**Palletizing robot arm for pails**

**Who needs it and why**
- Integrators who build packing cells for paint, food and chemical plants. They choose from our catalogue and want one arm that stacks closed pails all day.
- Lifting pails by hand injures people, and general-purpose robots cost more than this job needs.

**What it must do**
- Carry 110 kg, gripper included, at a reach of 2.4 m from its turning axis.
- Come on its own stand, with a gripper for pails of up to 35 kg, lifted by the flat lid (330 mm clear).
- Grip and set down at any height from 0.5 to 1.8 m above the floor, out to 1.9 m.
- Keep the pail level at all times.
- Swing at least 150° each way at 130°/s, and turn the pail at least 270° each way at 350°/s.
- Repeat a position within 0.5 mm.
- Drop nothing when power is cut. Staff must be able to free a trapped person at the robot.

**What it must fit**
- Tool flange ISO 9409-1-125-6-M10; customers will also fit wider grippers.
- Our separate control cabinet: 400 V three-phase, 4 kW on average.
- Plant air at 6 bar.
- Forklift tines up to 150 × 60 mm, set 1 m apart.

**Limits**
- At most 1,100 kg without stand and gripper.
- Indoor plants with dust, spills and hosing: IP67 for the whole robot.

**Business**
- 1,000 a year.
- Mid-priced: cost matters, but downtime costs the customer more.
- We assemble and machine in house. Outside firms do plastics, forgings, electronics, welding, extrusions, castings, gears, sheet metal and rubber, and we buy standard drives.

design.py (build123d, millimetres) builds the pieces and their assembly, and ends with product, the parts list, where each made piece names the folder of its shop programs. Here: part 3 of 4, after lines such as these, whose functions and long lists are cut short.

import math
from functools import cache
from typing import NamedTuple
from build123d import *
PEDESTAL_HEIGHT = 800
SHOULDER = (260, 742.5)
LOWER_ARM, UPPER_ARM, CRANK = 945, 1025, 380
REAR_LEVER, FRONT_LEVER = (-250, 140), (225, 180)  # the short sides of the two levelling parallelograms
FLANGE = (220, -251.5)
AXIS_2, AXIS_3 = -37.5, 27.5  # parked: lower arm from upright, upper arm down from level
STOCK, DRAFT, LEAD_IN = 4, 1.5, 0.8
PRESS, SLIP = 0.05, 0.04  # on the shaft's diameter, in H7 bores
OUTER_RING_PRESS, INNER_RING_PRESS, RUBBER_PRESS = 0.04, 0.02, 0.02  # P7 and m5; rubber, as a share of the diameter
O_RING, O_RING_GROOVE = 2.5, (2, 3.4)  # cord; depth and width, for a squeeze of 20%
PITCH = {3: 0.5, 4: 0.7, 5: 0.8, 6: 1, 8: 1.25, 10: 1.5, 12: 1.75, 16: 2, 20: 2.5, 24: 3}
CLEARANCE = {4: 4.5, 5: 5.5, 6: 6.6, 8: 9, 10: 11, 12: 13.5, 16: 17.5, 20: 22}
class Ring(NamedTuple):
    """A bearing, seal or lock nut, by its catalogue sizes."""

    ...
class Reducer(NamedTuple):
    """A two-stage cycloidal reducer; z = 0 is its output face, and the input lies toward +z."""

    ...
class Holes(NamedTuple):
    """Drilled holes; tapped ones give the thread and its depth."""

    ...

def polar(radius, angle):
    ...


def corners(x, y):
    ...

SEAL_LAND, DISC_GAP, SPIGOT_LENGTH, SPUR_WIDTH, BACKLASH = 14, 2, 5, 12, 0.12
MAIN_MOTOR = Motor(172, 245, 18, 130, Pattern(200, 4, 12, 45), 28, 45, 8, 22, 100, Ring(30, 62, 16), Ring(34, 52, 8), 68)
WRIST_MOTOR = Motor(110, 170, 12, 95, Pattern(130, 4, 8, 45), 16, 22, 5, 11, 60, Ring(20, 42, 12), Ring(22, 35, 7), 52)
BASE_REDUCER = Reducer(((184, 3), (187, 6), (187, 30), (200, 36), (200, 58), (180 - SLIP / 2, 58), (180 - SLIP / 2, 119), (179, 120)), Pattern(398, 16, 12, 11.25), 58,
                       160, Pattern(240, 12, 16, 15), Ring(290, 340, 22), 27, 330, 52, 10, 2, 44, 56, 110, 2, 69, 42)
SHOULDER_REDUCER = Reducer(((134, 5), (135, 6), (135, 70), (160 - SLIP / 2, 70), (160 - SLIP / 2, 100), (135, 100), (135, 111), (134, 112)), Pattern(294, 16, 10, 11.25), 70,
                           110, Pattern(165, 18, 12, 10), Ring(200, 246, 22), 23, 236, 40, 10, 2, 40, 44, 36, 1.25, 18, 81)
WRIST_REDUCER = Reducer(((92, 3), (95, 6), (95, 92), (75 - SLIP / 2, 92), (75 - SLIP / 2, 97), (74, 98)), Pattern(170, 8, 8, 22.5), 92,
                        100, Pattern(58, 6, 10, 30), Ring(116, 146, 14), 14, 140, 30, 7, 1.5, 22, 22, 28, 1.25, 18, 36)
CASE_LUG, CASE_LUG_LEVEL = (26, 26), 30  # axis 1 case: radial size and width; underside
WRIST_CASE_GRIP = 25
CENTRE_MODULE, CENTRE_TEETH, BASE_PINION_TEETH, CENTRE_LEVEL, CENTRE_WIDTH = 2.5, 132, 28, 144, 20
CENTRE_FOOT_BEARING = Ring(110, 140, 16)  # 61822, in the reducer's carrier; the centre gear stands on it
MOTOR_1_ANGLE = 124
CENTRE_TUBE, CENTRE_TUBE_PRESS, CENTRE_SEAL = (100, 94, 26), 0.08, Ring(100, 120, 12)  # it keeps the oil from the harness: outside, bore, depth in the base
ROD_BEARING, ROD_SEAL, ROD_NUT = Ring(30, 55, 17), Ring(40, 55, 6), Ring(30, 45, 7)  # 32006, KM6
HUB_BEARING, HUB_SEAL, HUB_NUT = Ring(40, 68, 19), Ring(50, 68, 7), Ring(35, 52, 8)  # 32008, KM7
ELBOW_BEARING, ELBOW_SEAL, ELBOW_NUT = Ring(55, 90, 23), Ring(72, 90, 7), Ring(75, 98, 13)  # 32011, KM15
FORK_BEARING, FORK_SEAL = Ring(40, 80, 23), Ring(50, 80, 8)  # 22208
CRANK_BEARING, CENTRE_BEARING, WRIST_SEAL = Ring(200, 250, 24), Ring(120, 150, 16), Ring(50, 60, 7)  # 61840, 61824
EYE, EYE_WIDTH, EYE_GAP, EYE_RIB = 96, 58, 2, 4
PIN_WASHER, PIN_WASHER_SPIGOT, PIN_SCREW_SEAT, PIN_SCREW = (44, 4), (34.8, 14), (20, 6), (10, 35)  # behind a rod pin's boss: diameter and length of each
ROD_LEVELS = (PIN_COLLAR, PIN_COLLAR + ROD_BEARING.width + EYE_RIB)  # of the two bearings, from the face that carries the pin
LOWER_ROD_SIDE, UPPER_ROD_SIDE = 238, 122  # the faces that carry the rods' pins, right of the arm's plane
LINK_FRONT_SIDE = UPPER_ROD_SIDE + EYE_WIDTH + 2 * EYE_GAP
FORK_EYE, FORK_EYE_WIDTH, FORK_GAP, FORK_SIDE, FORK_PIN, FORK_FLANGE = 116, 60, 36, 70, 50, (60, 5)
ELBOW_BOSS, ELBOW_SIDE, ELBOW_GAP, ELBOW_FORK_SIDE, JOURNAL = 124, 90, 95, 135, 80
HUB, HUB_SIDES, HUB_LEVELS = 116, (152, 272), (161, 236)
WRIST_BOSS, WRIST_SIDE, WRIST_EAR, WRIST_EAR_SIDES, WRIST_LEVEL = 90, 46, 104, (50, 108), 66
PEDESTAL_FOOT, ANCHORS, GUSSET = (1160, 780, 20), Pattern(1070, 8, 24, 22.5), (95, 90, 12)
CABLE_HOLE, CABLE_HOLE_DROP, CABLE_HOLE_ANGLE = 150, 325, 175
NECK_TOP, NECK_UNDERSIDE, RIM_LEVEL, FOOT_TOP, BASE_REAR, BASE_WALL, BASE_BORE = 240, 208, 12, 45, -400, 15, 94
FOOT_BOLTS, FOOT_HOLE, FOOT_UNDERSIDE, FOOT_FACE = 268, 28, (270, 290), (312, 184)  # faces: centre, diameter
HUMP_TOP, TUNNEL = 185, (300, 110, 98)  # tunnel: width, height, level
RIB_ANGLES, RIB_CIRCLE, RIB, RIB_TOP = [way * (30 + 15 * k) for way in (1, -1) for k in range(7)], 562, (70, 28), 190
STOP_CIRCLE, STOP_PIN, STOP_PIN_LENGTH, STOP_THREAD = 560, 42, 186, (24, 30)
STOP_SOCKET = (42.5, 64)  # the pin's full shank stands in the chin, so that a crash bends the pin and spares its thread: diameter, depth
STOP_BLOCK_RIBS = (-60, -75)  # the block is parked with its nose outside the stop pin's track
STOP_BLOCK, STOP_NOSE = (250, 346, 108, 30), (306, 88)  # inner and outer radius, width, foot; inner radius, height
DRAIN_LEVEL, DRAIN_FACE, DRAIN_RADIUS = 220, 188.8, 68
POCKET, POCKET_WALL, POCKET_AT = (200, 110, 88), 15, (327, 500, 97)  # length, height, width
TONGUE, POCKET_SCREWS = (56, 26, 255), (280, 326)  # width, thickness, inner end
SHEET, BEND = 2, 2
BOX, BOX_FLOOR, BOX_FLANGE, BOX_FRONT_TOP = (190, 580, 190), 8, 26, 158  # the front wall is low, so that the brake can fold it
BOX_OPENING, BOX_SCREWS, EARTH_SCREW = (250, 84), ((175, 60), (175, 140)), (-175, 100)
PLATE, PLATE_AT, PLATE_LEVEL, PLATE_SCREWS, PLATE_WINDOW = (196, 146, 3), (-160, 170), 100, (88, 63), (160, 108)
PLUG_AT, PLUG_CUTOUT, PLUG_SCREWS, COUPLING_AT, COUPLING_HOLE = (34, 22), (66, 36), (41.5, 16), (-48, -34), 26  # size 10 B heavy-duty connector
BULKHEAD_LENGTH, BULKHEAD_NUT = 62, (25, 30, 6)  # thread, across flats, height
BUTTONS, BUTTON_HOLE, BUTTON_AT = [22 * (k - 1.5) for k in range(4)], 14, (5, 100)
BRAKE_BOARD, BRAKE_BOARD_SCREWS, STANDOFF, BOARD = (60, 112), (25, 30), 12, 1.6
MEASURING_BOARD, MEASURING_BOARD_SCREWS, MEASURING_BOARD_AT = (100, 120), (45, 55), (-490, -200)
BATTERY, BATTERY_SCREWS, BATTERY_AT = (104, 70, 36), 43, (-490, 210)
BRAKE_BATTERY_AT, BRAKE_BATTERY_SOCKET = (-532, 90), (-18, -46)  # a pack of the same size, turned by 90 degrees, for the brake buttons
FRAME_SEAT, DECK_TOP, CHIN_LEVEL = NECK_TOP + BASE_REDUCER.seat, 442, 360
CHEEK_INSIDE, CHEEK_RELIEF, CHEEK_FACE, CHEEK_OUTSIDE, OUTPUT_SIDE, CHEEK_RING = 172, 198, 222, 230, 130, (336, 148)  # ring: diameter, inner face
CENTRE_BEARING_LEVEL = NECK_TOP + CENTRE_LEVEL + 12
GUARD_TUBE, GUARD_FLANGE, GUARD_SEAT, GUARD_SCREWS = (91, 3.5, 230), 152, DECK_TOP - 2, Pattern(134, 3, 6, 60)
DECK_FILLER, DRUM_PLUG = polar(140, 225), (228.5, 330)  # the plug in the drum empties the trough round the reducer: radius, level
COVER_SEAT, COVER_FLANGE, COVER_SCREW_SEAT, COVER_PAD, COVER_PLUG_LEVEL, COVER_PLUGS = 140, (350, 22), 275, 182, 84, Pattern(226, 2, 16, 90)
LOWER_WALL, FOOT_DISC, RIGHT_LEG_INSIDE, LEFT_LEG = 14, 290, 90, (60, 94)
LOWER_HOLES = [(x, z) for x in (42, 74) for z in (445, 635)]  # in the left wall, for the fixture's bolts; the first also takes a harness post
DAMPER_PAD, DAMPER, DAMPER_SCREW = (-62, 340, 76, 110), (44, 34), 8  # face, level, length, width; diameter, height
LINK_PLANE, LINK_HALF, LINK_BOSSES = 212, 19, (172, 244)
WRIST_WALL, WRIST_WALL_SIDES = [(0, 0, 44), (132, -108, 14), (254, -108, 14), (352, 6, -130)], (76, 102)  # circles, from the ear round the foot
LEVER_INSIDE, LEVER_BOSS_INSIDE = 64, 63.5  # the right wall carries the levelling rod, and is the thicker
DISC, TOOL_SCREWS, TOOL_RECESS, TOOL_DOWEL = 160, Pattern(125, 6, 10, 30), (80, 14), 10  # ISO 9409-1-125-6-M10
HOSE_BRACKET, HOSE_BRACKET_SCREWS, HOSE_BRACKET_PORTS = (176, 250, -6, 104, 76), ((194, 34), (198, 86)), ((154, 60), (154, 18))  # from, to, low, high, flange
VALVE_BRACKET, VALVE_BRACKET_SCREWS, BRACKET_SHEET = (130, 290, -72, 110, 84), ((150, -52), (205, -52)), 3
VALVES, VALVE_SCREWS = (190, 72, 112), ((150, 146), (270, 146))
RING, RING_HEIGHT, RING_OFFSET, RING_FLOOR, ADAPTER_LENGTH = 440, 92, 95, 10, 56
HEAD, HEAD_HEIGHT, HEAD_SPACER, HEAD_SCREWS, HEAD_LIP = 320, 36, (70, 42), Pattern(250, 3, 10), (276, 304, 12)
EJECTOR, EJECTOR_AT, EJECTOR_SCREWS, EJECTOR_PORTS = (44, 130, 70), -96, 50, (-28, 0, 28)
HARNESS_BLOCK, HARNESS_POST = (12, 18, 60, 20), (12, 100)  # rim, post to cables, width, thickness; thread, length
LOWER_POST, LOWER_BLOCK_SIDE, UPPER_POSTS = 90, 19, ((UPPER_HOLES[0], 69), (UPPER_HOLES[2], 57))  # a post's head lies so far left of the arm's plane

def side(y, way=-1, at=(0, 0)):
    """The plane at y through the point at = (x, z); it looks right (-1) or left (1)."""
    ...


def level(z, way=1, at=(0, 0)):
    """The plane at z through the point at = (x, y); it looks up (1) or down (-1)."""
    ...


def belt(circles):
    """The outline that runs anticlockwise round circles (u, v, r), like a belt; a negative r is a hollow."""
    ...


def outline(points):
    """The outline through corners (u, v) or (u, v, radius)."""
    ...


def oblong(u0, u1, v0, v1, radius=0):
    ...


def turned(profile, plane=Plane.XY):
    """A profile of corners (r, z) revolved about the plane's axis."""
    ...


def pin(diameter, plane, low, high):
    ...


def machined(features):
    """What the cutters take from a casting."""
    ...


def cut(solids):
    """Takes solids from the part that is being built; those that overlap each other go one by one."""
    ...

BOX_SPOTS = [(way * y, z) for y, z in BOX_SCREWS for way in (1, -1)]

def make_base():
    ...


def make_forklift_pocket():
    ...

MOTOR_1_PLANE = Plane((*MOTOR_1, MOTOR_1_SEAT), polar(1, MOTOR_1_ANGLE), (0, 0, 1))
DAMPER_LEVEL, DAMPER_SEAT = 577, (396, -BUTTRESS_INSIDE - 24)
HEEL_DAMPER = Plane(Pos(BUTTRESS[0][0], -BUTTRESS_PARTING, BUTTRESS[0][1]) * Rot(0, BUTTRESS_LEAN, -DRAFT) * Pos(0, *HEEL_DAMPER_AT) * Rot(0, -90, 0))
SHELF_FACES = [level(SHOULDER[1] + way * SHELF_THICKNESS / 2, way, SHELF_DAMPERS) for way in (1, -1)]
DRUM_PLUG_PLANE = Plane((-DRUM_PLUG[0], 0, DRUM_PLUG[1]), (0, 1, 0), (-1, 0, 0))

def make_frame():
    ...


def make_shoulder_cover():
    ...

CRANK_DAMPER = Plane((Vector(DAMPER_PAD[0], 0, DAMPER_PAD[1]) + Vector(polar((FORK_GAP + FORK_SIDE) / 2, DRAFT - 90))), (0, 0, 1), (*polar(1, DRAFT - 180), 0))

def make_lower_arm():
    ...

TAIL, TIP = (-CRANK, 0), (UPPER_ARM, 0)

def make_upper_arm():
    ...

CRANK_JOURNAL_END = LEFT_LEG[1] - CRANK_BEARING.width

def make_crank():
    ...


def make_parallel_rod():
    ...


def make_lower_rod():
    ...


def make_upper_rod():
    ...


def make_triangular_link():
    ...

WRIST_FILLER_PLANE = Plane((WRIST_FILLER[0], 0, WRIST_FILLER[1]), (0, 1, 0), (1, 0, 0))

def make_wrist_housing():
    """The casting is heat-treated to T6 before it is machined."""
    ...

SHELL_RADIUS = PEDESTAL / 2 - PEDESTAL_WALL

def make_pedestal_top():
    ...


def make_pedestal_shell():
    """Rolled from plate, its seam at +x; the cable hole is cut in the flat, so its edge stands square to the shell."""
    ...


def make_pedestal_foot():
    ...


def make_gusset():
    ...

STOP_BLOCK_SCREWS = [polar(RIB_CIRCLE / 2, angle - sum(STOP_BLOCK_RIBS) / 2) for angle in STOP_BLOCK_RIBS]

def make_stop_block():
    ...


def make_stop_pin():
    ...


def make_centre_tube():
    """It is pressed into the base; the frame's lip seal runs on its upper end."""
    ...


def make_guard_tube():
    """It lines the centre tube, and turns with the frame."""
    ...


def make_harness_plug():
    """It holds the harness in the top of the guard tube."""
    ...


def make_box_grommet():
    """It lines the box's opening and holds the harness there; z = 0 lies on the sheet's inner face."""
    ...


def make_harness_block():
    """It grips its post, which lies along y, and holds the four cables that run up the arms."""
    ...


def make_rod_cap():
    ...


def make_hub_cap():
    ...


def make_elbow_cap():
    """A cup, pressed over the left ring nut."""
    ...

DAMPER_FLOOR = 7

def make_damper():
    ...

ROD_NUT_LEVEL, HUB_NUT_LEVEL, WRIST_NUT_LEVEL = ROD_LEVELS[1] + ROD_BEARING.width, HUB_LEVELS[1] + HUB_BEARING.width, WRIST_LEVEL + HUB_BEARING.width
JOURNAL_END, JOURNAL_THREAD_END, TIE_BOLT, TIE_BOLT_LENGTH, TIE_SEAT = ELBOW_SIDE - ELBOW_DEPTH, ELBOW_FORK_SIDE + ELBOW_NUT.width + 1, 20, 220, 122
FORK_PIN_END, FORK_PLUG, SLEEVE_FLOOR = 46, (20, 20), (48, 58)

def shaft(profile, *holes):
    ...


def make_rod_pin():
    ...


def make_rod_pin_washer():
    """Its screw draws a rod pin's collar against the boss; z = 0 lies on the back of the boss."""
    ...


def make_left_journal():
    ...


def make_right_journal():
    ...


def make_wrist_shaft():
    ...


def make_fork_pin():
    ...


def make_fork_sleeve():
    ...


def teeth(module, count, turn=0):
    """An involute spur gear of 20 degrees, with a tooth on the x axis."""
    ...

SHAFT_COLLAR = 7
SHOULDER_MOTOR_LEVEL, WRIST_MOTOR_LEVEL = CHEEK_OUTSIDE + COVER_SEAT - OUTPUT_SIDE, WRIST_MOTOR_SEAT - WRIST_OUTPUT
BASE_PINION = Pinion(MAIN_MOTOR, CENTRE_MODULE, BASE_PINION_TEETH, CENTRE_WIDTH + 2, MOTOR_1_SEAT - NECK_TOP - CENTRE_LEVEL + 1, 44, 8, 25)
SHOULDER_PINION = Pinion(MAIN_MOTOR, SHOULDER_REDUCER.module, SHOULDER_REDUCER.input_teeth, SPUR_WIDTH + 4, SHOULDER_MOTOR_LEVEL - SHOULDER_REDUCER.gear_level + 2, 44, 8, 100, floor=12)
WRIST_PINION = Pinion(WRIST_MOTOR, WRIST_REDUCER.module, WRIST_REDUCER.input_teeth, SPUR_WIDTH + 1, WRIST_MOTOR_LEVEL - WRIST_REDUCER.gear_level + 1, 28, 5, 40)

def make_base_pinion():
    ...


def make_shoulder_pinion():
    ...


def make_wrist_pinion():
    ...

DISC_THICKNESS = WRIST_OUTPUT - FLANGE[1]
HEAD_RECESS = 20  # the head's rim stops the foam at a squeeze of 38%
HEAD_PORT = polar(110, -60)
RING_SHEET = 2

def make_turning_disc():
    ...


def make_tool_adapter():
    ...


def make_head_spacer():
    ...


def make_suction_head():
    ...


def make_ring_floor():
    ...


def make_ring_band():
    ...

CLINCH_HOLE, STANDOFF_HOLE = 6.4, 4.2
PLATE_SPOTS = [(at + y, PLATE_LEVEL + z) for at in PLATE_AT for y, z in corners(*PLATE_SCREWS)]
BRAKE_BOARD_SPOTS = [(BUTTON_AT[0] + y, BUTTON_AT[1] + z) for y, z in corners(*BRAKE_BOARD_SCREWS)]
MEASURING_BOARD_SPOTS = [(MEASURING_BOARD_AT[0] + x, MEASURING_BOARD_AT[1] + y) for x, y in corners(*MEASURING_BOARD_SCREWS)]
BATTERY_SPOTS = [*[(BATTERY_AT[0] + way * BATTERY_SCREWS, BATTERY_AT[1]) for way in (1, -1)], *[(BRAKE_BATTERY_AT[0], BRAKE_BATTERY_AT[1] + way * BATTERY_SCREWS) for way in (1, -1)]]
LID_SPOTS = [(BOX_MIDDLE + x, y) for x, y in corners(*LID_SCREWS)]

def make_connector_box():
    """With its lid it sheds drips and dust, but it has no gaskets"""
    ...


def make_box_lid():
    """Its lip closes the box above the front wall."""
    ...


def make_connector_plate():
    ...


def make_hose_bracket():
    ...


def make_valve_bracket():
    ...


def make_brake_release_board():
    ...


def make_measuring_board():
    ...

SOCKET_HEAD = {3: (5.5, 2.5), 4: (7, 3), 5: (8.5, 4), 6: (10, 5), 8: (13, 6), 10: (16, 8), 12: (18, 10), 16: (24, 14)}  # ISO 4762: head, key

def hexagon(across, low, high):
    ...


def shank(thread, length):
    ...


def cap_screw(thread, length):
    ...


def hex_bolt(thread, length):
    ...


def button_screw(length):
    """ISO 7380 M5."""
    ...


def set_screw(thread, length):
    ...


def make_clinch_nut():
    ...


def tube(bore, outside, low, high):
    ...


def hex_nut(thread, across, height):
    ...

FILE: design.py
def lock_nut(size):
    """A KM ring nut with four slots."""
    with BuildPart() as nut:
        add(turned([(size.bore / 2, 0), (size.outside / 2 - 1, 0), (size.outside / 2, 1), (size.outside / 2, size.width), (size.bore / 2, size.width)]))
        with PolarLocations(size.outside / 2, 4):
            Box(5, 6, 3 * size.width, mode=Mode.SUBTRACT)
    return nut.part


def lip_seal(size, preload=0):
    """With preload, its lip stands so far into the shaft."""
    bore, outside, width = size.bore / 2, size.outside / 2, size.width
    return shaft([(bore - preload, 0), (outside, 0), (outside, width), (outside - 1.5, width), (outside - 1.5, 2), (bore + 1.5, 2), (bore + 1.5, width - 1), (bore - preload, width - 1)])


def bearing(size, kind):
    """Inner ring with its rollers or balls, and outer ring. A tapered bearing's cone is widest at z = 0."""
    bore, outside, width = size.bore / 2, size.outside / 2, size.width
    depth, middle = outside - bore, (outside + bore) / 2
    seat = [(bore + 1, width), (bore, width - 1), (bore, 1), (bore + 1, 0)]
    if kind == "tapered":
        wide, narrow = outside - 0.14 * depth, outside - 0.42 * depth
        cone = [(middle - 0.1 * depth, 0), (middle - 0.1 * depth, 2), (wide - 0.05, 2), (narrow - 0.05, width - 2), (middle - 0.2 * depth, width - 2), (middle - 0.2 * depth, width), *seat]
        return shaft(cone), shaft([(wide, 2), (outside, 2), (outside, width - 1), (outside - 1, width), (narrow, width), (narrow, width - 2)])
    race, land = middle + 0.28 * depth, middle + 0.16 * depth
    crown = lambda r, gap: [(r, 0.2 * width + gap), (race - gap, 0.36 * width + gap), (race - gap, 0.64 * width - gap), (r, 0.8 * width - gap)]
    inner = [(middle - 0.2 * depth, 0), (middle - 0.2 * depth, 0.2 * width + 0.05), *crown(land - 0.05, 0.05), (middle - 0.2 * depth, 0.8 * width - 0.05), (middle - 0.2 * depth, width), *seat]
    return shaft(inner), shaft([(land, 0), *crown(land, 0), (land, width), (outside - 1, width), (outside, width - 1), (outside, 1), (outside - 1, 0)])


def o_ring(groove, cord):
    with BuildPart() as ring:
        Torus((groove + cord) / 2, cord / 2)
    return ring.part


def oil_plug(head, height):
    with BuildPart() as plug:
        add(turned([(0, height), (head / 2, height, 2), (head / 2, min(7, height - 3)), (11, min(7, height - 3)), (11, 0), *shank(12, 12)]))
        add(hexagon(6, height - 4, height), mode=Mode.SUBTRACT)
    return plug.part


# ================================================================ Servo motors, bought
MOTOR_SPIGOT = 6


def octagon(across, diagonal, radius):
    cutoff = diagonal / math.sqrt(2) - across / 2
    return outline([(*tuple(Vector(across / 2, way * cutoff).rotate(Axis.Z, angle))[:2], radius) for angle in (0, 90, 180, 270) for way in (-1, 1)])


def motor_parts(size, pinion_screw):
    """Housing, stator, rotor, bearings, brake, resolver, cover, and the shaft seal that keeps the reducer's oil out."""
    across, half, seat = size.across, size.across / 2, size.bearing
    shell, body_end = half - 7, size.length - size.cover
    diagonal = size.screws.circle - SOCKET_HEAD[size.screws.thread][0] - 3
    front, rear = 4, body_end - seat.width - 2
    stack = (front + seat.width + 0.1 * across + 6, rear - 0.1 * across - 6)
    brake, resolver = body_end + 0.42 * size.cover, body_end + 0.5 * size.cover
    spigot, (groove, groove_width) = size.spigot / 2 - 0.02, O_RING_GROOVE
    with BuildPart() as housing:
        extrude(octagon(across, size.screws.circle + 2.2 * size.screws.thread, 4), size.flange)
        extrude(octagon(across - 2, diagonal, 3), body_end)
        with PolarLocations(diagonal / 2, 4, 45), Locations((0, 0, (size.flange + body_end) / 2 + 14)):
            Box(5, 0.16 * across, body_end - size.flange - 44, mode=Mode.SUBTRACT)
        add(turned([(0, 0), (spigot, 0), (spigot, -1.2), (spigot - groove, -1.2), (spigot - groove, -1.2 - groove_width), (spigot, -1.2 - groove_width), (spigot, -MOTOR_SPIGOT), (0, -MOTOR_SPIGOT)]))
        hole, walls = seat.bore / 2 + 5, (front + seat.width, rear - 3)
        add(turned([(0, -10), (hole, -10), (hole, front), (seat.outside / 2, front), (seat.outside / 2, walls[0]), (shell, walls[0]), (shell, walls[1]), (seat.outside / 2, walls[1]),
                    (seat.outside / 2, rear + seat.width), (hole, rear + seat.width), (hole, body_end + 1), (0, body_end + 1)]), mode=Mode.SUBTRACT)
        add(pin(size.seal.outside, level(-MOTOR_SPIGOT), 0, size.seal.width), mode=Mode.SUBTRACT)
        add(pin(0.05 * across, level(0, at=(0, -size.lead_hole)), walls[1], body_end), mode=Mode.SUBTRACT)
        with Locations(size.screws.spots):
            Cylinder(CLEARANCE[size.screws.thread] / 2, 2 * size.flange + 1, mode=Mode.SUBTRACT)
    gap, heads = size.rotor / 2 + 0.8, 0.1 * across
    stator = shaft([(gap, stack[0]), (gap + 3, stack[0]), (gap + 3, stack[0] - heads, 4), (shell - 5, stack[0] - heads, 4), (shell - 5, stack[0]), (shell, stack[0]),
                    (shell, stack[1]), (shell - 5, stack[1]), (shell - 5, stack[1] + heads, 4), (gap + 3, stack[1] + heads, 4), (gap + 3, stack[1]), (gap, stack[1])])
    journal, end, tail = seat.bore / 2, size.shaft / 2, 0.3 * seat.bore
    with BuildPart() as rotor:
        add(turned([(0, -size.shaft_length), (end - 0.5, -size.shaft_length), (end, 0.5 - size.shaft_length), (end, -SHAFT_COLLAR), (end + 3, -SHAFT_COLLAR), (end + 3, front), (journal, front),
                    (journal, walls[0]), (journal + 3, walls[0]), (journal + 3, stack[0]), (size.rotor / 2, stack[0]), (size.rotor / 2, stack[1]), (journal + 3, stack[1]), (journal + 3, rear),
                    (journal, rear), (journal, body_end + 9), (tail, body_end + 9), (tail, size.length - 14), (0, size.length - 14)]))
        extrude(level(-SHAFT_COLLAR - 2) * oblong(0, end + 0.36 * size.key, -size.key / 2, size.key / 2), -size.key_length)
        cut(machined([Holes(level(-size.shaft_length, -1), [(0, 0)], pinion_screw, 3 * pinion_screw, True)]))
    magnet = 0.72 * half
    with BuildPart() as cover:
        extrude(level(body_end) * octagon(across, diagonal + 2, 14), size.cover, taper=1.5)
        fillet(cover.faces().sort_by(Axis.Z)[-1].edges(), 4)
        add(pin(2 * shell - 2, Plane.XY, body_end, size.length - 5), mode=Mode.SUBTRACT)
        with Locations(*[side(-half + 3, -1, (way * size.gland[0], size.gland[1])) for way in (1, -1)]):
            Cylinder(0.08 * across, 19, align=(Align.CENTER, Align.CENTER, Align.MIN))
            Cylinder(0.045 * across, 44, mode=Mode.SUBTRACT)
    inner, outer = bearing(seat, "ball")
    return {
        "housing": housing.part, "stator": stator, "rotor": rotor.part, "cover": cover.part, "inner": inner, "outer": outer, "levels": (front, rear),
        "brake": shaft([(magnet - 8, body_end), (magnet, body_end), (magnet, brake), (journal + 4, brake), (journal + 4, body_end + 8.3), (magnet - 8, body_end + 8.3)]),
        "brake disc": tube(seat.bore, 2 * magnet - 20, body_end + 0.3, body_end + 8),
        "resolver": shaft([(journal + 6, brake), (journal + 14, brake), (journal + 14, resolver + 14), (journal + 2, resolver + 14), (journal + 2, resolver), (journal + 6, resolver)]),
        "resolver rotor": tube(2 * tail, 2 * journal + 3, resolver, resolver + 12),
        "o-ring": o_ring(size.spigot - 2 * groove, O_RING),
        "seal": lip_seal(size.seal, 0.9),
    }


# ================================================================ Cycloidal reducers, bought
WRIST_DRAIN = {  # the wrist never tilts, so its oil leaves through the carrier's floor
    "thread": Holes(level(-SPIGOT_LENGTH, -1), [(0, 0)], 12, 16, True),
    "oil way": Holes(level(-SPIGOT_LENGTH, -1), [(0, 0)], 8, SPIGOT_LENGTH + WRIST_REDUCER.disc_levels[0], through=True),
}


def cycloid(size):
    """A disc with one lobe less than the case has pins, as it lies when it is thrown toward +x."""
    radius, count, points = size.pin_circle / 2, size.pins, []
    for k in range(8 * (count - 1)):
        t = 360 * k / (8 * (count - 1))
        path = Vector(polar(radius, t)) - Vector(polar(size.throw, count * t))
        normal = (Vector(polar(radius, t)) - Vector(polar(size.throw * count, count * t))).normalized()
        points.append(path - normal * (size.pin / 2 + 0.3))
    return Face(Wire([Edge.make_spline(points, periodic=True)]))


def reducer_parts(size):
    """Case with its ring of pins, carrier, main bearings, seal, discs and crankshafts."""
    main, (first, second), top = size.bearing, size.bearing_levels, size.case[-1][1]
    seat, ring, journal = main.outside / 2, size.pin_circle / 2, main.bore / 2
    posts = [polar(math.hypot(*size.cranks[0]) + 0.1 * size.post, angle) for angle in (60, 180, 300)]
    with BuildPart() as case:
        add(turned([(seat, size.case[0][1]), *size.case, (seat, top), (seat, second), (ring, second), (ring, first + main.width), (seat, first + main.width)]))
        with PolarLocations(ring, size.pins), Locations((0, 0, (first + main.width + second) / 2)):
            Cylinder(size.pin / 2, second - first - main.width - 2)
        if size is BASE_REDUCER:
            with PolarLocations(size.case_screws.circle / 2, size.case_screws.count, size.case_screws.first), Locations((0, 0, (CASE_LUG_LEVEL + size.seat) / 2)):
                Box(*CASE_LUG, size.seat - CASE_LUG_LEVEL)
        with Locations(size.case_screws.spots):
            Cylinder(CLEARANCE[size.case_screws.thread] / 2, 2 * top + 2, mode=Mode.SUBTRACT)
            if size is WRIST_REDUCER:
                Cylinder(7.5, 2 * (size.seat - WRIST_CASE_GRIP), mode=Mode.SUBTRACT)
    stub, spigot = 0.7 * size.eccentric, (size.spigot - SLIP) / 2
    with BuildPart() as carrier:
        add(turned([(0, -SPIGOT_LENGTH), (spigot - LEAD_IN, -SPIGOT_LENGTH), (spigot, LEAD_IN - SPIGOT_LENGTH), (spigot, 0), (journal, 0), (journal, first + main.width), (0, first + main.width)]))
        with Locations(posts), Locations((0, 0, (first + main.width + second) / 2)):
            Cylinder(size.post / 2, second - first - main.width)
        add(pin(main.bore, Plane.XY, second, size.length))
        add(pin(size.bore, Plane.XY, -SPIGOT_LENGTH if size is BASE_REDUCER else second, size.length), mode=Mode.SUBTRACT)
        if size is BASE_REDUCER:
            _, outside, width = CENTRE_FOOT_BEARING
            add([pin(outside, level(size.length), -width, 0), pin(outside - 10, level(size.length), -width - 2, 0)], mode=Mode.SUBTRACT)
        add([pin(stub + 0.06, level(0, at=at), first + main.width - 8, size.length) for at in size.cranks], mode=Mode.SUBTRACT)
        cut(machined([output_threads(size)._replace(through=True)]))
        if size is WRIST_REDUCER:
            cut(machined(WRIST_DRAIN.values()))
    discs = []
    for way in (1, -1):
        with BuildPart() as disc:
            with BuildSketch():
                add(cycloid(size), rotation=90 - 90 * way)
                Circle(size.bore / 2 + size.throw + 1, mode=Mode.SUBTRACT)
                with Locations(size.cranks):
                    Circle(size.eccentric / 2 + 0.04, mode=Mode.SUBTRACT)
                with Locations(posts):
                    Circle(size.post / 2 + size.throw + 1, mode=Mode.SUBTRACT)
            extrude(amount=size.disc)
        discs.append(disc.part)
    with BuildPart() as crankshaft:
        add(pin(stub, Plane.XY, first + main.width - 7.9, size.gear_level))
        add([pin(size.eccentric, level(0, at=(way * size.throw, 0)), z, z + size.disc) for way, z in zip((1, -1), size.disc_levels)])
        add(pin(stub + 4, Plane.XY, size.disc_levels[1] + size.disc, second - 0.1))
        extrude(level(size.gear_level) * teeth(size.module, size.spur_teeth, 0 if size.spur_teeth % 2 else 180 / size.spur_teeth), SPUR_WIDTH)
    inner, outer = bearing(main, "ball")
    return {"case": case.part, "carrier": carrier.part, "discs": discs, "crankshaft": crankshaft.part, "inner": inner, "outer": outer, "seal": lip_seal(Ring(main.bore, main.outside, 7), 0.9)}


def output_threads(size):
    thread = size.output_screws.thread
    return Holes(level(-SPIGOT_LENGTH if size.output_screws.circle < size.spigot else 0, -1), size.output_screws.spots, thread, 1.5 * thread + 4, True)


def make_centre_gear():
    """Part of the hollow reducer: the large wheel takes the motor's pinion, the small one drives the crankshafts."""
    size = BASE_REDUCER
    with BuildPart() as gear:
        extrude(level(size.gear_level - 2) * teeth(size.module, size.input_teeth), CENTRE_LEVEL - size.gear_level + 2)
        extrude(level(CENTRE_LEVEL) * teeth(CENTRE_MODULE, CENTRE_TEETH, MOTOR_1_ANGLE + 180 / CENTRE_TEETH), CENTRE_WIDTH)
        journal, seat = CENTRE_BEARING.journal / 2, CENTRE_BEARING_LEVEL - NECK_TOP
        add(pin(290, Plane.XY, CENTRE_LEVEL + 10, CENTRE_LEVEL + CENTRE_WIDTH), mode=Mode.SUBTRACT)
        add(turned([(0, CENTRE_LEVEL), (journal + 4, CENTRE_LEVEL), (journal + 4, seat), (journal, seat), (journal, seat + CENTRE_BEARING.width - 1), (0, seat + CENTRE_BEARING.width - 1)]))
        bore, _, width = CENTRE_FOOT_BEARING
        add([pin(bore, Plane.XY, size.length - width, size.gear_level), pin(bore + 8, Plane.XY, size.length, size.gear_level)])
        Hole(size.bore / 2 - 4)
    return gear.part


# ================================================================ Connectors, battery, pneumatics: bought
def make_plug():
    """A size 10 B bulkhead socket with its hood; the cable leaves the hood toward -y."""
    with BuildPart() as plug:
        extrude(oblong(-47, 47, -22, 22, 3), 6)
        extrude(oblong(-31, 31, -17, 17, 3), -22)
        extrude(oblong(-36, 36, -21, 21, 6), 84)
        fillet(plug.faces().sort_by(Axis.Z)[-1].edges(), 5)
        add(turned([(0, 0), (19, 0), (19, 52), (15, 56), (15, 70), (0, 70)], Plane((0, 0, 62), (1, 0, 0), (0, -1, 1.6))))
        with Locations(corners(*PLUG_SCREWS)):
            Cylinder(2, 14, mode=Mode.SUBTRACT)
    return plug.part


def bulkhead(bore):
    """A round bulkhead connector or air coupling; z = 0 lies on the sheet."""
    (thread, _, _), length, sheet = BULKHEAD_NUT, BULKHEAD_LENGTH, PLATE[2]
    with BuildPart() as body:
        add(hexagon(30, 0, 8))
        add(turned([(0, -sheet - 22), (9, -sheet - 22), (9, -sheet - 8), (thread / 2, -sheet - 8), (thread / 2, 12), (15, 12), (15, 0.6 * length), (10, 0.7 * length), (10, length), (0, length)]))
        if bore:
            Hole(bore / 2)
    return body.part


EARTH_WASHER, EARTH_LUG = 0.8, (1, 26, 6)  # thickness; thickness, length, barrel


def make_earth_lug():
    thickness, length, barrel = EARTH_LUG
    with BuildPart() as lug:
        extrude(belt([(0, 0, 7.5), (-length / 2 - 2, 0, 2)]), thickness)
        Hole(4.2)
        add(pin(barrel, Plane((0, 0, barrel / 2 + 0.2), z_dir=(-1, 0, 0)), length / 2, length))
    return lug.part

def make_battery():
    length, width, height = BATTERY
    with BuildPart() as pack:
        extrude(oblong(-length / 2, length / 2, -12, 12, 4), 3)
        extrude(oblong(-34, 34, -width / 2, width / 2, 12), height)
        with Locations((BATTERY_SCREWS, 0), (-BATTERY_SCREWS, 0)):
            Hole(3)
    return pack.part


def make_valve_terminal():
    length, width, height = VALVES
    with BuildPart() as block:
        extrude(oblong(-length / 2, length / 2, -width / 2, width / 2, 3), 34)
        with GridLocations(20, 0, 4, 1), Locations((-50, 0, 0)):
            Box(18, width - 8, height - 12, align=(Align.CENTER, Align.CENTER, Align.MIN))
        extrude(oblong(-4, length / 2 - 2, 2 - width / 2, width / 2 - 2, 4), height)
        cut(machined([Holes(level(0, -1), [(x - VALVES_AT[0], 0) for x, _ in VALVE_SCREWS], 6, 14, True, True)]))
    return block.part


def make_ejector():
    length, width, height = EJECTOR
    with BuildPart() as block:
        extrude(level(0, -1) * oblong(-length / 2, length / 2, -width / 2, width / 2, 5), height)
        fillet(block.faces().sort_by(Axis.Z)[0].edges(), 3)
        cut(machined([Holes(level(0), [(0, way * EJECTOR_SCREWS) for way in (1, -1)], 8, 16, True, True)]))
    return block.part


def make_hose_fitting():
    with BuildPart() as fitting:
        add(hexagon(21, 0, 8))
        add(turned([(0, 22), (9, 22), (9, 0), *shank(16, 12)]))
        Hole(5)
    return fitting.part


def make_pin_plug():
    radius = FORK_PLUG[0] / 2 * (1 + RUBBER_PRESS)
    return shaft([(0, 1), (radius, 1), (radius, 11), (radius - 1, 12), (0, 12)])


def make_rim():
    """Edge protector, clipped over the ring's rim."""
    outside, lip = RING / 2, 0.7
    return shaft([(outside - lip, -10), (outside + 3, -10), (outside + 3, 4, 2), (outside - RING_SHEET - 3, 4, 2), (outside - RING_SHEET - 3, -10), (outside - RING_SHEET + lip, -10), (outside - RING_SHEET, 0), (outside, 0)])


VALVES_AT = tuple((a + b) / 2 for a, b in zip(*VALVE_SCREWS))


# ================================================================ Where the links stand
BASE_AT = Pos(0, 0, PEDESTAL_HEIGHT)
SHOULDER_AT = BASE_AT * Pos(SHOULDER[0], 0, SHOULDER[1])
LEAN, DROOP = Rot(0, AXIS_2, 0), Rot(0, AXIS_3, 0)
LOWER_AT, CRANK_AT = SHOULDER_AT * LEAN, SHOULDER_AT * DROOP
ELBOW_AT = Pos((LOWER_AT * Pos(0, 0, LOWER_ARM)).position)
UPPER_AT = ELBOW_AT * DROOP
WRIST_AT = Pos((UPPER_AT * Pos(UPPER_ARM, 0, 0)).position)
TOOL_AT = WRIST_AT * Pos(FLANGE[0], 0, FLANGE[1])


def on(link, plane):
    return link * plane.location


def turn(angle):
    return Rot(0, 0, angle)


def lift(z):
    return Pos(0, 0, z)


FLIP = Rot(180, 0, 0)


class Drive(NamedTuple):
    """A reducer in its place: where case and carrier lie, and the bodies that carry them."""

    name: str
    size: Reducer
    case: Location
    angle: float  # of the carrier in the case
    case_body: str
    carrier_body: str

    @property
    def carrier(self):
        return self.case * turn(self.angle)

    @property
    def throw(self):
        return -self.size.pins * self.angle

    @property
    def cranks(self):
        return [self.carrier * Pos(at) * turn(self.throw) for at in self.size.cranks]

    @property
    def discs(self):
        return [self.carrier * Pos(*polar(way * self.size.throw, self.throw), z) for way, z in zip((1, -1), self.size.disc_levels)]

    @property
    def bearings(self):
        return [self.case * lift(z) for z in self.size.bearing_levels]

    @property
    def seal(self):
        return self.case * lift(SEAL_LAND - 7.5)

    @property
    def input(self):
        return self.case * turn(self.angle * self.size.ratio)


if __name__ == "__main__":
    drive_1 = Drive("axis 1", BASE_REDUCER, BASE_AT * lift(NECK_TOP), 0, "frame", "base")
    drive_2 = Drive("axis 2", SHOULDER_REDUCER, on(SHOULDER_AT, side(-OUTPUT_SIDE)), -AXIS_2, "frame", "lower arm")
    drive_3 = Drive("axis 3", SHOULDER_REDUCER, on(SHOULDER_AT, side(OUTPUT_SIDE, 1)) * turn(180), AXIS_3, "frame", "crank")
    drive_4 = Drive("axis 4", WRIST_REDUCER, TOOL_AT * lift(DISC_THICKNESS), 0, "wrist", "flange")
    shoulder = [drive_2, drive_3]
    covers = [drive.case * lift(CHEEK_OUTSIDE - OUTPUT_SIDE) for drive in shoulder]
    motors = [on(BASE_AT, MOTOR_1_PLANE), *[cover * lift(COVER_SEAT) for cover in covers]]
    rotors = [motors[0], *[drive.input * lift(SHOULDER_MOTOR_LEVEL) for drive in shoulder]]
    wrist_rotor_at = drive_4.input * lift(WRIST_MOTOR_LEVEL)
    wrist_motor_at = wrist_rotor_at * turn(-90)
    motor, wrist_motor = motor_parts(MAIN_MOTOR, SHOULDER_PINION.screw), motor_parts(WRIST_MOTOR, WRIST_PINION.screw)
    base_gear, shoulder_gear, wrist_gear = reducer_parts(BASE_REDUCER), reducer_parts(SHOULDER_REDUCER), reducer_parts(WRIST_REDUCER)

    # The faces that carry the four rod pins: frame, link (rear), link (front), wrist
    rod_pins = [on(SHOULDER_AT, side(-LOWER_ROD_SIDE, -1, REAR_LEVER)), on(ELBOW_AT, side(-LOWER_ROD_SIDE, -1, REAR_LEVER)),
                on(ELBOW_AT, side(-LINK_FRONT_SIDE, 1, FRONT_LEVER)), on(WRIST_AT, side(-UPPER_ROD_SIDE, -1, FRONT_LEVER))]
    boss_lengths = LOWER_ROD_SIDE - CHEEK_INSIDE, LOWER_ROD_SIDE - LINK_BOSSES[0], LINK_BOSSES[1] - LINK_FRONT_SIDE, UPPER_ROD_SIDE - LEVER_BOSS_INSIDE
    pin_washers = [at * lift(-length) for at, length in zip(rod_pins, boss_lengths)]
    rod_bearings = [place for at in rod_pins for place in (at * lift(ROD_LEVELS[0]), at * lift(ROD_NUT_LEVEL) * FLIP)]
    forks = [on(link, side(0, 1, TAIL)) for link in (CRANK_AT, UPPER_AT)]
    elbow, wrist = [[on(link, side(0, way)) for way in (-1, 1)] for link in (ELBOW_AT, WRIST_AT)]
    elbow_bearings = [at * lift(JOURNAL_END + ELBOW_BEARING.width) * FLIP for at in elbow]
    hub_bearings = [elbow[0] * lift(HUB_LEVELS[0]), elbow[0] * lift(HUB_NUT_LEVEL) * FLIP, *[at * lift(WRIST_NUT_LEVEL) * FLIP for at in wrist]]
    crank_bearing_at = on(LOWER_AT, side(CRANK_JOURNAL_END, 1))
    dampers = [BASE_AT * Pos(*DAMPER_SEAT, DAMPER_LEVEL), on(LOWER_AT, CRANK_DAMPER), *[on(BASE_AT, face) for face in (HEEL_DAMPER, *SHELF_FACES)]]
    pockets = [BASE_AT * turn(angle) * Pos(way * POCKET_AT[0], 0, 0) for angle in (0, 180) for way in (1, -1)]
    stop_block_at = BASE_AT * lift(RIB_TOP) * turn(sum(STOP_BLOCK_RIBS) / 2)
    box_rear = BASE_REAR - BOX[0]
    panel = lambda x, y, z: on(BASE_AT, Plane((x, y, z), (0, 1, 0), (1, 0, 0)))  # looks into the box
    outward = Rot(0, 180, 0)
    earth_at = panel(BASE_REAR - SHEET, *EARTH_SCREW) * FLIP
    grommet_at = panel(BASE_REAR - SHEET, 0, TUNNEL[2])
    plates = [panel(box_rear - PLATE[2], y, PLATE_LEVEL) for y in PLATE_AT]
    plugs = [at * Pos(PLUG_AT) * outward for at in plates]
    brake_board_at = panel(box_rear + STANDOFF + BOARD, *BUTTON_AT) * outward
    measuring_board_at = BASE_AT * Pos(*MEASURING_BOARD_AT, BOX_FLOOR + STANDOFF)
    box_top = BOX_FLOOR + BOX[2]
    ports = [on(WRIST_AT, Plane((HOSE_BRACKET[1], -y, z), (0, 1, 0), (1, 0, 0))) for y, z in HOSE_BRACKET_PORTS]
    bulkheads = [*[at * Pos(COUPLING_AT) * outward for at in plates], *ports]
    harness_plug_at = BASE_AT * lift(GUARD_SEAT + GUARD_TUBE[1])
    blocks = [LOWER_AT * Pos(LOWER_HOLES[0][0], LOWER_BLOCK_SIDE, LOWER_HOLES[0][1]), *[UPPER_AT * Pos(x, 0, z) * Rot(0, 90, 0) for (x, z), _ in UPPER_POSTS]]
    posts = [on(LOWER_AT, side(LOWER_POST, 1, LOWER_HOLES[0])), *[on(UPPER_AT, side(y, 1, at)) for at, y in UPPER_POSTS]]
    fillers = [*[at * Pos(*COVER_PLUGS.spots[0], COVER_PLUG_LEVEL) for at in covers], BASE_AT * Pos(*DECK_FILLER, GUARD_SEAT), on(BASE_AT, DRUM_PLUG_PLANE), on(WRIST_AT, WRIST_FILLER_PLANE)]
    in_groove = lift(O_RING_GROOVE[0] / 2)
    floor_at = TOOL_AT * Pos(RING_OFFSET, 0, -ADAPTER_LENGTH - RING_FLOOR)
    head_at = floor_at * lift(-HEAD_SPACER[1])
    ejector_at = floor_at * Pos(EJECTOR_AT - RING_OFFSET, 0, 0)

    def ring_of(place, pattern):
        return [place * Pos(spot) for spot in pattern.spots]

    def placed(part, places):
        return [place * part for place in places]

    rod_cone, rod_cup = bearing(ROD_BEARING, "tapered")
    hub_cone, hub_cup = bearing(HUB_BEARING, "tapered")
    elbow_cone, elbow_cup = bearing(ELBOW_BEARING, "tapered")
    fork_inner, fork_outer = bearing(FORK_BEARING, "spherical")
    crank_inner, crank_outer = bearing(CRANK_BEARING, "ball")
    centre_inner, centre_outer = bearing(CENTRE_BEARING, "ball")
    foot_inner, foot_outer = [lift(BASE_REDUCER.length - CENTRE_FOOT_BEARING.width) * ring for ring in bearing(CENTRE_FOOT_BEARING, "ball")]

    assembly = Compound(children=[
        Pos(0, 0, 0) * make_pedestal_foot(),  # Pedestal foot-1
        lift(PEDESTAL_FOOT[2]) * turn(CABLE_HOLE_ANGLE - 180) * make_pedestal_shell(),  # Pedestal shell-1
        *placed(make_gusset(), [turn(angle) * side(GUSSET[2] / 2, -1, (SHELL_RADIUS, PEDESTAL_FOOT[2])).location for angle in (45, 135, 225, 315)]),  # Gusset
        BASE_AT * make_pedestal_top(),  # Pedestal top-1
        BASE_AT * make_base(),  # Base-1
        *placed(tube(25, 44, 0, 4), [BASE_AT * Pos(*at, FOOT_TOP) for at in corners(FOOT_BOLTS, FOOT_BOLTS)]),  # Foot washer
        *placed(hex_bolt(24, 80), [BASE_AT * Pos(*at, FOOT_TOP + 4) for at in corners(FOOT_BOLTS, FOOT_BOLTS)]),  # Foot bolt
        *placed(make_forklift_pocket(), pockets),  # Forklift pocket
        *placed(hex_bolt(16, 50), [at * Pos(0, -y, FOOT_TOP + TONGUE[1]) for at in pockets for y in POCKET_SCREWS]),  # Pocket bolt
        stop_block_at * make_stop_block(),  # Stop block-1
        *placed(cap_screw(12, 50), [stop_block_at * Pos(*at, STOP_BLOCK[3]) for at in STOP_BLOCK_SCREWS]),  # Stop block screw
        *placed(oil_plug(34, 24), [on(BASE_AT, Plane.YZ.offset(DRAIN_FACE)) * Pos(0, DRAIN_LEVEL), *[at * Pos(*COVER_PLUGS.spots[1], COVER_PLUG_LEVEL) for at in covers]]),  # Drain plug
        # Connector box
        BASE_AT * make_connector_box(),  # Connector box-1
        *placed(cap_screw(8, 16), [panel(BASE_REAR - SHEET, *at) * outward for at in BOX_SPOTS]),  # Box screw, thread lock
        earth_at * tube(8.4, 15, 0, EARTH_WASHER),  # Earth washer-1
        earth_at * lift(EARTH_WASHER) * make_earth_lug(),  # Earth lug-1
        earth_at * lift(EARTH_WASHER + EARTH_LUG[0]) * cap_screw(8, 16),  # Earth screw-1
        grommet_at * make_box_grommet(),  # Box grommet-1
        *placed(make_clinch_nut(), [*[panel(box_rear + SHEET, *at) for at in PLATE_SPOTS], *[BASE_AT * Pos(*at, box_top - SHEET) * FLIP for at in LID_SPOTS], *[BASE_AT * Pos(*at, BOX_FLOOR) * FLIP for at in BATTERY_SPOTS]]),  # Clinch nut
        *placed(tube(3, STANDOFF_HOLE, 0, STANDOFF), [*[panel(box_rear, *at) for at in BRAKE_BOARD_SPOTS], *[BASE_AT * Pos(*at, BOX_FLOOR) for at in MEASURING_BOARD_SPOTS]]),  # Standoff
        brake_board_at * make_brake_release_board(),  # Brake release board-1
        measuring_board_at * make_measuring_board(),  # Measuring board-1
        *placed(cap_screw(3, 6), [*[panel(box_rear + STANDOFF + BOARD, *at) for at in BRAKE_BOARD_SPOTS], *[BASE_AT * Pos(*at, BOX_FLOOR + STANDOFF + BOARD) for at in MEASURING_BOARD_SPOTS]]),  # Board screw
        BASE_AT * Pos(*BATTERY_AT, BOX_FLOOR + SHEET) * make_battery(),  # Battery-1
        BASE_AT * Pos(*BRAKE_BATTERY_AT, BOX_FLOOR + SHEET) * turn(90) * make_battery(),  # Brake battery-1
        *placed(button_screw(8), [BASE_AT * Pos(*at, BOX_FLOOR + SHEET + 3) for at in BATTERY_SPOTS]),  # Battery screw
        *placed(make_connector_plate(), plates),  # Connector plate
        *placed(button_screw(8), [panel(box_rear - PLATE[2], *at) * outward for at in PLATE_SPOTS]),  # Plate screw
        *placed(make_plug(), plugs),  # Power plug
        *placed(cap_screw(4, 8), [at * Pos(*spot, -PLATE[2]) * FLIP for at in plugs for spot in corners(*PLUG_SCREWS)]),  # Plug screw
        *placed(bulkhead(0), bulkheads[::2]),  # Signal connector
        *placed(bulkhead(10), bulkheads[1::2]),  # Air coupling
        *placed(hex_nut(*BULKHEAD_NUT), [at * lift(-PLATE[2]) * FLIP for at in bulkheads]),  # Bulkhead nut
        BASE_AT * Pos(BASE_REAR, 0, box_top) * make_box_lid(),  # Box lid-1
        *placed(button_screw(8), [BASE_AT * Pos(*at, box_top + SHEET) for at in LID_SPOTS]),  # Lid screw, thread lock
        # Axis 1
        drive_1.case * base_gear["case"],  # Base reducer case-1
        drive_1.carrier * base_gear["carrier"],  # Base reducer carrier-1
        *placed(base_gear["inner"], drive_1.bearings),  # Base main bearing inner ring
        *placed(base_gear["outer"], drive_1.bearings),  # Base main bearing outer ring
        drive_1.seal * base_gear["seal"],  # Base reducer seal-1
        *placed(base_gear["crankshaft"], drive_1.cranks),  # Base reducer crankshaft
        drive_1.discs[0] * base_gear["discs"][0],  # Base first cycloid disc-1
        drive_1.discs[1] * base_gear["discs"][1],  # Base second cycloid disc-1
        drive_1.input * make_centre_gear(),  # Centre gear-1
        drive_1.carrier * foot_inner,  # Centre foot bearing inner ring-1
        drive_1.carrier * foot_outer,  # Centre foot bearing outer ring-1
        BASE_AT * lift(CENTRE_BEARING_LEVEL) * centre_inner,  # Centre bearing inner ring-1
        BASE_AT * lift(CENTRE_BEARING_LEVEL) * centre_outer,  # Centre bearing outer ring-1
        *placed(cap_screw(16, 55), ring_of(on(BASE_AT, level(NECK_UNDERSIDE, -1)), BASE_REDUCER.output_screws)),  # Base screw
        *placed(cap_screw(12, 50), ring_of(drive_1.case * lift(CASE_LUG_LEVEL) * FLIP, BASE_REDUCER.case_screws)),  # Frame screw
        BASE_AT * lift(NECK_TOP - SPIGOT_LENGTH) * FLIP * in_groove * o_ring(BASE_REDUCER.spigot - 2 * O_RING, O_RING),  # Neck O-ring-1
        BASE_AT * lift(FRAME_SEAT) * in_groove * o_ring(BASE_REDUCER.pilot, O_RING),  # Frame O-ring-1
        BASE_AT * lift(NECK_TOP - CENTRE_TUBE[2]) * make_centre_tube(),  # Centre tube-1
        BASE_AT * lift(GUARD_SEAT) * FLIP * lip_seal(CENTRE_SEAL),  # Centre seal-1
        BASE_AT * make_frame(),  # Frame-1
        BASE_AT * Pos(STOP_CIRCLE / 2, 0, CHIN_LEVEL + STOP_SOCKET[1] - STOP_PIN_LENGTH) * make_stop_pin(),  # Stop pin-1
        BASE_AT * lift(GUARD_SEAT) * make_guard_tube(),  # Guard tube-1
        *placed(tube(6.4, 18, 0, 1.6), ring_of(BASE_AT * lift(GUARD_SEAT + GUARD_TUBE[1]), GUARD_SCREWS)),  # Guard tube washer
        *placed(cap_screw(6, 12), ring_of(BASE_AT * lift(GUARD_SEAT + GUARD_TUBE[1] + 1.6), GUARD_SCREWS)),  # Guard tube screw, thread lock
        harness_plug_at * make_harness_plug(),  # Harness plug-1
        *placed(make_damper(), dampers),  # Damper
        *placed(cap_screw(DAMPER_SCREW, 20), [at * lift(DAMPER_FLOOR) for at in dampers]),  # Damper screw, thread lock
        # The three main motors
        *placed(motor["housing"], motors),  # Motor housing
        *placed(motor["stator"], motors),  # Motor stator
        *placed(motor["rotor"], rotors),  # Motor rotor
        *placed(motor["inner"], [at * lift(z) for at in motors for z in motor["levels"]]),  # Motor bearing inner ring
        *placed(motor["outer"], [at * lift(z) for at in motors for z in motor["levels"]]),  # Motor bearing outer ring
        *placed(motor["seal"], [at * lift(MAIN_MOTOR.seal.width - MOTOR_SPIGOT) * FLIP for at in motors]),  # Motor seal
        *placed(motor["brake"], motors),  # Motor brake
        *placed(motor["brake disc"], motors),  # Motor brake disc
        *placed(motor["resolver"], motors),  # Resolver stator
        *placed(motor["resolver rotor"], motors),  # Resolver rotor
        *placed(motor["cover"], motors),  # Motor cover
        *placed(motor["o-ring"], [at * lift(-MOTOR_SPIGOT / 2) for at in motors]),  # Motor O-ring
        *placed(cap_screw(12, 40), ring_of(motors[0] * lift(MAIN_MOTOR.flange), MAIN_MOTOR.screws)),  # Deck screw, thread sealant
        *placed(cap_screw(12, 40), [place for at in motors[1:] for place in ring_of(at * lift(MAIN_MOTOR.flange), MAIN_MOTOR.screws)]),  # Motor screw
        rotors[0] * make_base_pinion(),  # Base pinion-1
        rotors[0] * lift(-BASE_PINION.screw_seat) * FLIP * cap_screw(BASE_PINION.screw, BASE_PINION.screw_length),  # Base pinion screw, thread lock-1
        *placed(make_shoulder_pinion(), rotors[1:]),  # Shoulder pinion
        *placed(cap_screw(SHOULDER_PINION.screw, SHOULDER_PINION.screw_length), [at * lift(-SHOULDER_PINION.screw_seat) * FLIP for at in rotors[1:]]),  # Shoulder pinion screw, thread lock
        # Axes 2 and 3
        *placed(shoulder_gear["case"], [drive.case for drive in shoulder]),  # Shoulder reducer case
        *placed(shoulder_gear["carrier"], [drive.carrier for drive in shoulder]),  # Shoulder reducer carrier
        *placed(shoulder_gear["inner"], drive_2.bearings + drive_3.bearings),  # Shoulder main bearing inner ring
        *placed(shoulder_gear["outer"], drive_2.bearings + drive_3.bearings),  # Shoulder main bearing outer ring
        *placed(shoulder_gear["seal"], [drive.seal for drive in shoulder]),  # Shoulder reducer seal
        *placed(shoulder_gear["crankshaft"], drive_2.cranks + drive_3.cranks),  # Shoulder reducer crankshaft
        *placed(shoulder_gear["discs"][0], [drive.discs[0] for drive in shoulder]),  # Shoulder first cycloid disc
        *placed(shoulder_gear["discs"][1], [drive.discs[1] for drive in shoulder]),  # Shoulder second cycloid disc
        *placed(o_ring(SHOULDER_REDUCER.pilot, O_RING), [at * in_groove for at in covers]),  # Cover O-ring
        *placed(make_shoulder_cover(), covers),  # Shoulder cover
        *placed(cap_screw(10, 70), [place for at in covers for place in ring_of(at * lift(COVER_FLANGE[1]), SHOULDER_REDUCER.case_screws)]),  # Cover screw
        *placed(oil_plug(24, 8), fillers),  # Filler plug
        LOWER_AT * make_lower_arm(),  # Lower arm-1
        *placed(cap_screw(12, 60), ring_of(on(LOWER_AT, side(-RIGHT_LEG_INSIDE, 1)), SHOULDER_REDUCER.output_screws)),  # Lower arm screw
        crank_bearing_at * crank_inner,  # Crank bearing inner ring-1
        crank_bearing_at * crank_outer,  # Crank bearing outer ring-1
        CRANK_AT * make_crank(),  # Crank-1
        *placed(cap_screw(12, 80), ring_of(on(CRANK_AT, side(CRANK_JOURNAL_END)), SHOULDER_REDUCER.output_screws)),  # Crank screw
        # Parallel rod
        Pos(forks[0].position) * LEAN * make_parallel_rod(),  # Parallel rod-1
        *placed(fork_inner, [at * lift(-FORK_BEARING.width / 2) for at in forks]),  # Fork bearing inner ring
        *placed(fork_outer, [at * lift(-FORK_BEARING.width / 2) for at in forks]),  # Fork bearing outer ring
        *placed(lip_seal(FORK_SEAL), [at * facing * lift(FORK_EYE_WIDTH / 2 - 2) * FLIP for at in forks for facing in (FLIP, turn(0))]),  # Fork seal
        *placed(make_fork_pin(), forks),  # Fork pin
        *placed(make_fork_sleeve(), forks),  # Fork sleeve
        *placed(cap_screw(10, 30), [at * lift(SLEEVE_FLOOR[1]) for at in forks]),  # Fork screw, thread lock
        *placed(make_pin_plug(), [at * lift(-FORK_SIDE) for at in forks]),  # Pin plug
        # Elbow
        UPPER_AT * make_upper_arm(),  # Upper arm-1
        *placed(elbow_cone, elbow_bearings),  # Elbow bearing inner ring
        *placed(elbow_cup, elbow_bearings),  # Elbow bearing outer ring
        *placed(lip_seal(ELBOW_SEAL), [at * lift(ELBOW_SIDE) * FLIP for at in elbow]),  # Elbow seal
        elbow[0] * make_right_journal(),  # Right journal-1
        elbow[1] * make_left_journal(),  # Left journal-1
        elbow[1] * lift(TIE_SEAT + 3) * hex_bolt(TIE_BOLT, TIE_BOLT_LENGTH),  # Tie bolt, thread lock-1
        elbow[1] * lift(TIE_SEAT) * tube(21, 37, 0, 3),  # Tie bolt washer-1
        *placed(lock_nut(ELBOW_NUT), [at * lift(ELBOW_FORK_SIDE) for at in elbow]),  # Elbow lock nut
        elbow[1] * lift(ELBOW_FORK_SIDE) * make_elbow_cap(),  # Elbow cap-1
        *placed(make_harness_block(), blocks),  # Harness block
        *placed(set_screw(*HARNESS_POST), posts),  # Harness post, thread lock
        # Levelling linkage
        ELBOW_AT * make_triangular_link(),  # Triangular link-1
        *placed(hub_cone, hub_bearings),  # Hub bearing inner ring
        *placed(hub_cup, hub_bearings),  # Hub bearing outer ring
        elbow[0] * lift(HUB_SIDES[0] + 1) * lip_seal(HUB_SEAL),  # Hub seal-1
        *placed(lock_nut(HUB_NUT), [elbow[0] * lift(HUB_NUT_LEVEL), *[at * lift(WRIST_NUT_LEVEL) for at in wrist]]),  # Hub lock nut
        *placed(make_hub_cap(), [elbow[0] * lift(HUB_SIDES[1]), *[at * lift(WRIST_EAR_SIDES[1]) for at in wrist]]),  # Hub cap
        Pos((rod_pins[0] * lift(EYE_GAP + EYE_WIDTH / 2)).position) * LEAN * make_lower_rod(),  # Lower rod-1
        Pos((rod_pins[2] * lift(EYE_GAP + EYE_WIDTH / 2)).position) * DROOP * make_upper_rod(),  # Upper rod-1
        *placed(make_rod_pin(), rod_pins),  # Rod pin
        *placed(make_rod_pin_washer(), pin_washers),  # Rod pin washer
        *placed(cap_screw(*PIN_SCREW), [at * lift(PIN_SCREW_SEAT[1]) * FLIP for at in pin_washers]),  # Rod pin screw, thread lock
        *placed(rod_cone, rod_bearings),  # Rod bearing inner ring
        *placed(rod_cup, rod_bearings),  # Rod bearing outer ring
        *placed(lip_seal(ROD_SEAL), [at * lift(EYE_GAP + 0.4) for at in rod_pins]),  # Rod seal
        *placed(lock_nut(ROD_NUT), [at * lift(ROD_NUT_LEVEL) for at in rod_pins]),  # Rod lock nut
        *placed(make_rod_cap(), [at * lift(EYE_GAP + EYE_WIDTH) for at in rod_pins]),  # Rod cap
        # Wrist and axis 4
        WRIST_AT * make_wrist_housing(),  # Wrist housing-1
        wrist[1] * make_wrist_shaft(),  # Wrist shaft-1
        *placed(lip_seal(WRIST_SEAL), [at * lift(WRIST_EAR_SIDES[0] + 4) for at in wrist]),  # Wrist seal
        drive_4.case * wrist_gear["case"],  # Wrist reducer case-1
        drive_4.carrier * wrist_gear["carrier"],  # Wrist reducer carrier-1
        *placed(wrist_gear["inner"], drive_4.bearings),  # Wrist main bearing inner ring
        *placed(wrist_gear["outer"], drive_4.bearings),  # Wrist main bearing outer ring
        drive_4.seal * wrist_gear["seal"],  # Wrist reducer seal-1
        *placed(wrist_gear["crankshaft"], drive_4.cranks),  # Wrist reducer crankshaft
        drive_4.discs[0] * wrist_gear["discs"][0],  # Wrist first cycloid disc-1
        drive_4.discs[1] * wrist_gear["discs"][1],  # Wrist second cycloid disc-1
        *placed(cap_screw(8, 40), ring_of(drive_4.case * lift(WRIST_REDUCER.seat - WRIST_CASE_GRIP) * FLIP, WRIST_REDUCER.case_screws)),  # Wrist reducer screw
        drive_4.case * lift(WRIST_REDUCER.seat) * in_groove * o_ring(WRIST_REDUCER.pilot, O_RING),  # Wrist O-ring-1
        wrist_motor_at * wrist_motor["housing"],  # Wrist motor housing-1
        wrist_motor_at * wrist_motor["stator"],  # Wrist motor stator-1
        wrist_rotor_at * wrist_motor["rotor"],  # Wrist motor rotor-1
        *placed(wrist_motor["inner"], [wrist_motor_at * lift(z) for z in wrist_motor["levels"]]),  # Wrist motor bearing inner ring
        *placed(wrist_motor["outer"], [wrist_motor_at * lift(z) for z in wrist_motor["levels"]]),  # Wrist motor bearing outer ring
        wrist_motor_at * lift(WRIST_MOTOR.seal.width - MOTOR_SPIGOT) * FLIP * wrist_motor["seal"],  # Wrist motor seal-1
        wrist_motor_at * wrist_motor["brake"],  # Wrist motor brake-1
        wrist_motor_at * wrist_motor["brake disc"],  # Wrist motor brake disc-1
        wrist_motor_at * wrist_motor["resolver"],  # Wrist resolver stator-1
        wrist_motor_at * wrist_motor["resolver rotor"],  # Wrist resolver rotor-1
        wrist_motor_at * wrist_motor["cover"],  # Wrist motor cover-1
        wrist_motor_at * lift(-MOTOR_SPIGOT / 2) * wrist_motor["o-ring"],  # Wrist motor O-ring-1
        *placed(cap_screw(8, 30), ring_of(wrist_motor_at * lift(WRIST_MOTOR.flange), WRIST_MOTOR.screws)),  # Wrist motor screw
        wrist_rotor_at * make_wrist_pinion(),  # Wrist pinion-1
        wrist_rotor_at * lift(-WRIST_PINION.screw_seat) * FLIP * cap_screw(WRIST_PINION.screw, WRIST_PINION.screw_length),  # Wrist pinion screw, thread lock-1
        TOOL_AT * make_turning_disc(),  # Turning disc-1
        *placed(cap_screw(10, 25), ring_of(TOOL_AT * lift(TOOL_RECESS[1]) * FLIP, WRIST_REDUCER.output_screws)),  # Disc screw
        on(drive_4.carrier, WRIST_DRAIN["thread"].plane) * oil_plug(24, 8),  # Wrist drain plug-1
        WRIST_AT * make_hose_bracket(),  # Hose bracket-1
        WRIST_AT * make_valve_bracket(),  # Valve bracket-1
        *placed(cap_screw(10, 25), [*[on(WRIST_AT, side(-WRIST_WALL_SIDES[1] - BRACKET_SHEET, -1, at)) for at in HOSE_BRACKET_SCREWS], *[on(WRIST_AT, side(WRIST_WALL_SIDES[1] + BRACKET_SHEET, 1, at)) for at in VALVE_BRACKET_SCREWS]]),  # Bracket screw, thread lock
        WRIST_AT * Pos(*VALVES_AT, VALVE_BRACKET[3]) * make_valve_terminal(),  # Valve terminal-1
        *placed(cap_screw(6, 12), [WRIST_AT * Pos(*at, VALVE_BRACKET[3] - BRACKET_SHEET) * FLIP for at in VALVE_SCREWS]),  # Valve screw, thread lock
        # Tool
        TOOL_AT * Pos(TOOL_SCREWS.circle / 2, 0, -12) * shaft([(0, 0), (4, 0), (5, 1), (5, 23), (4, 24), (0, 24)]),  # Tool dowel-1
        TOOL_AT * make_tool_adapter(),  # Tool adapter-1
        floor_at * make_ring_floor(),  # Ring floor-1
        floor_at * make_ring_band(),  # Ring band-1
        floor_at * lift(RING_HEIGHT) * make_rim(),  # Ring rim-1
        *placed(cap_screw(10, 80), ring_of(floor_at * Pos(-RING_OFFSET, 0, 0) * FLIP, TOOL_SCREWS)),  # Tool screw
        *placed(make_head_spacer(), ring_of(head_at, HEAD_SCREWS)),  # Head spacer
        head_at * make_suction_head(),  # Suction head-1
        head_at * lift(HEAD_RECESS - HEAD_HEIGHT) * tube(*HEAD_LIP[:2], -HEAD_RECESS - HEAD_LIP[2], 0),  # Suction seal-1
        *placed(tube(10.2, 17, -2, 0), ring_of(head_at * lift(HEAD_RECESS - HEAD_HEIGHT), HEAD_SCREWS)),  # Head screw seal
        *placed(cap_screw(10, 70), ring_of(head_at * lift(HEAD_RECESS - HEAD_HEIGHT - 2) * FLIP, HEAD_SCREWS)),  # Head screw
        head_at * Pos(HEAD_PORT) * make_hose_fitting(),  # Hose fitting-1
        ejector_at * make_ejector(),  # Ejector-1

        *placed(cap_screw(8, 20), [ejector_at * Pos(0, way * EJECTOR_SCREWS, RING_FLOOR) for way in (1, -1)]),  # Ejector screw
    ])

    # ============================================================ Product
    WHITE, GREY, RED, BLACK, STEEL = "#f1f1ee paint", "#c4c6c8 paint", "#a5271e paint", "black paint", "steel"
    IRON, ALLOY, MILD, GALVANISED, ALUMINIUM, CASE_STEEL = "ductile iron", "alloy steel 42CrMo4", "mild steel S235", "galvanised steel DX51D", "aluminium 6061-T6", "case-hardening steel 16MnCr5"

    def made(material, finish, *names):
        return {name: {"folder": name.lower().replace(" ", "_"), "material": material, "finish": finish} for name in names}

    def standard(size, *names, finish="blackened steel"):
        return {name: {"bought": size, "finish": finish} for name in names}

    def bought(unit, name, grams, material="steel", finish=STEEL, threads=()):
        return {name: {"bought": unit, "material": material, "finish": finish, "grams": grams, **({"threads": list(threads)} if threads else {})}}

    def thread(male, d, start, end, pitch=None):
        return {"male": male, "d": d, "pitch": pitch or PITCH[d], "from": list(start), "to": list(end)}

    def tapped(holes):
        return [thread(False, holes.d, holes.plane.from_local_coords((*spot, 0)), holes.plane.from_local_coords((*spot, -holes.depth))) for spot in holes.spots]

    def bearing_pieces(unit, name, inner, outer):
        return {**bought(unit, f"{name} inner ring", inner), **bought(unit, f"{name} outer ring", outer)}
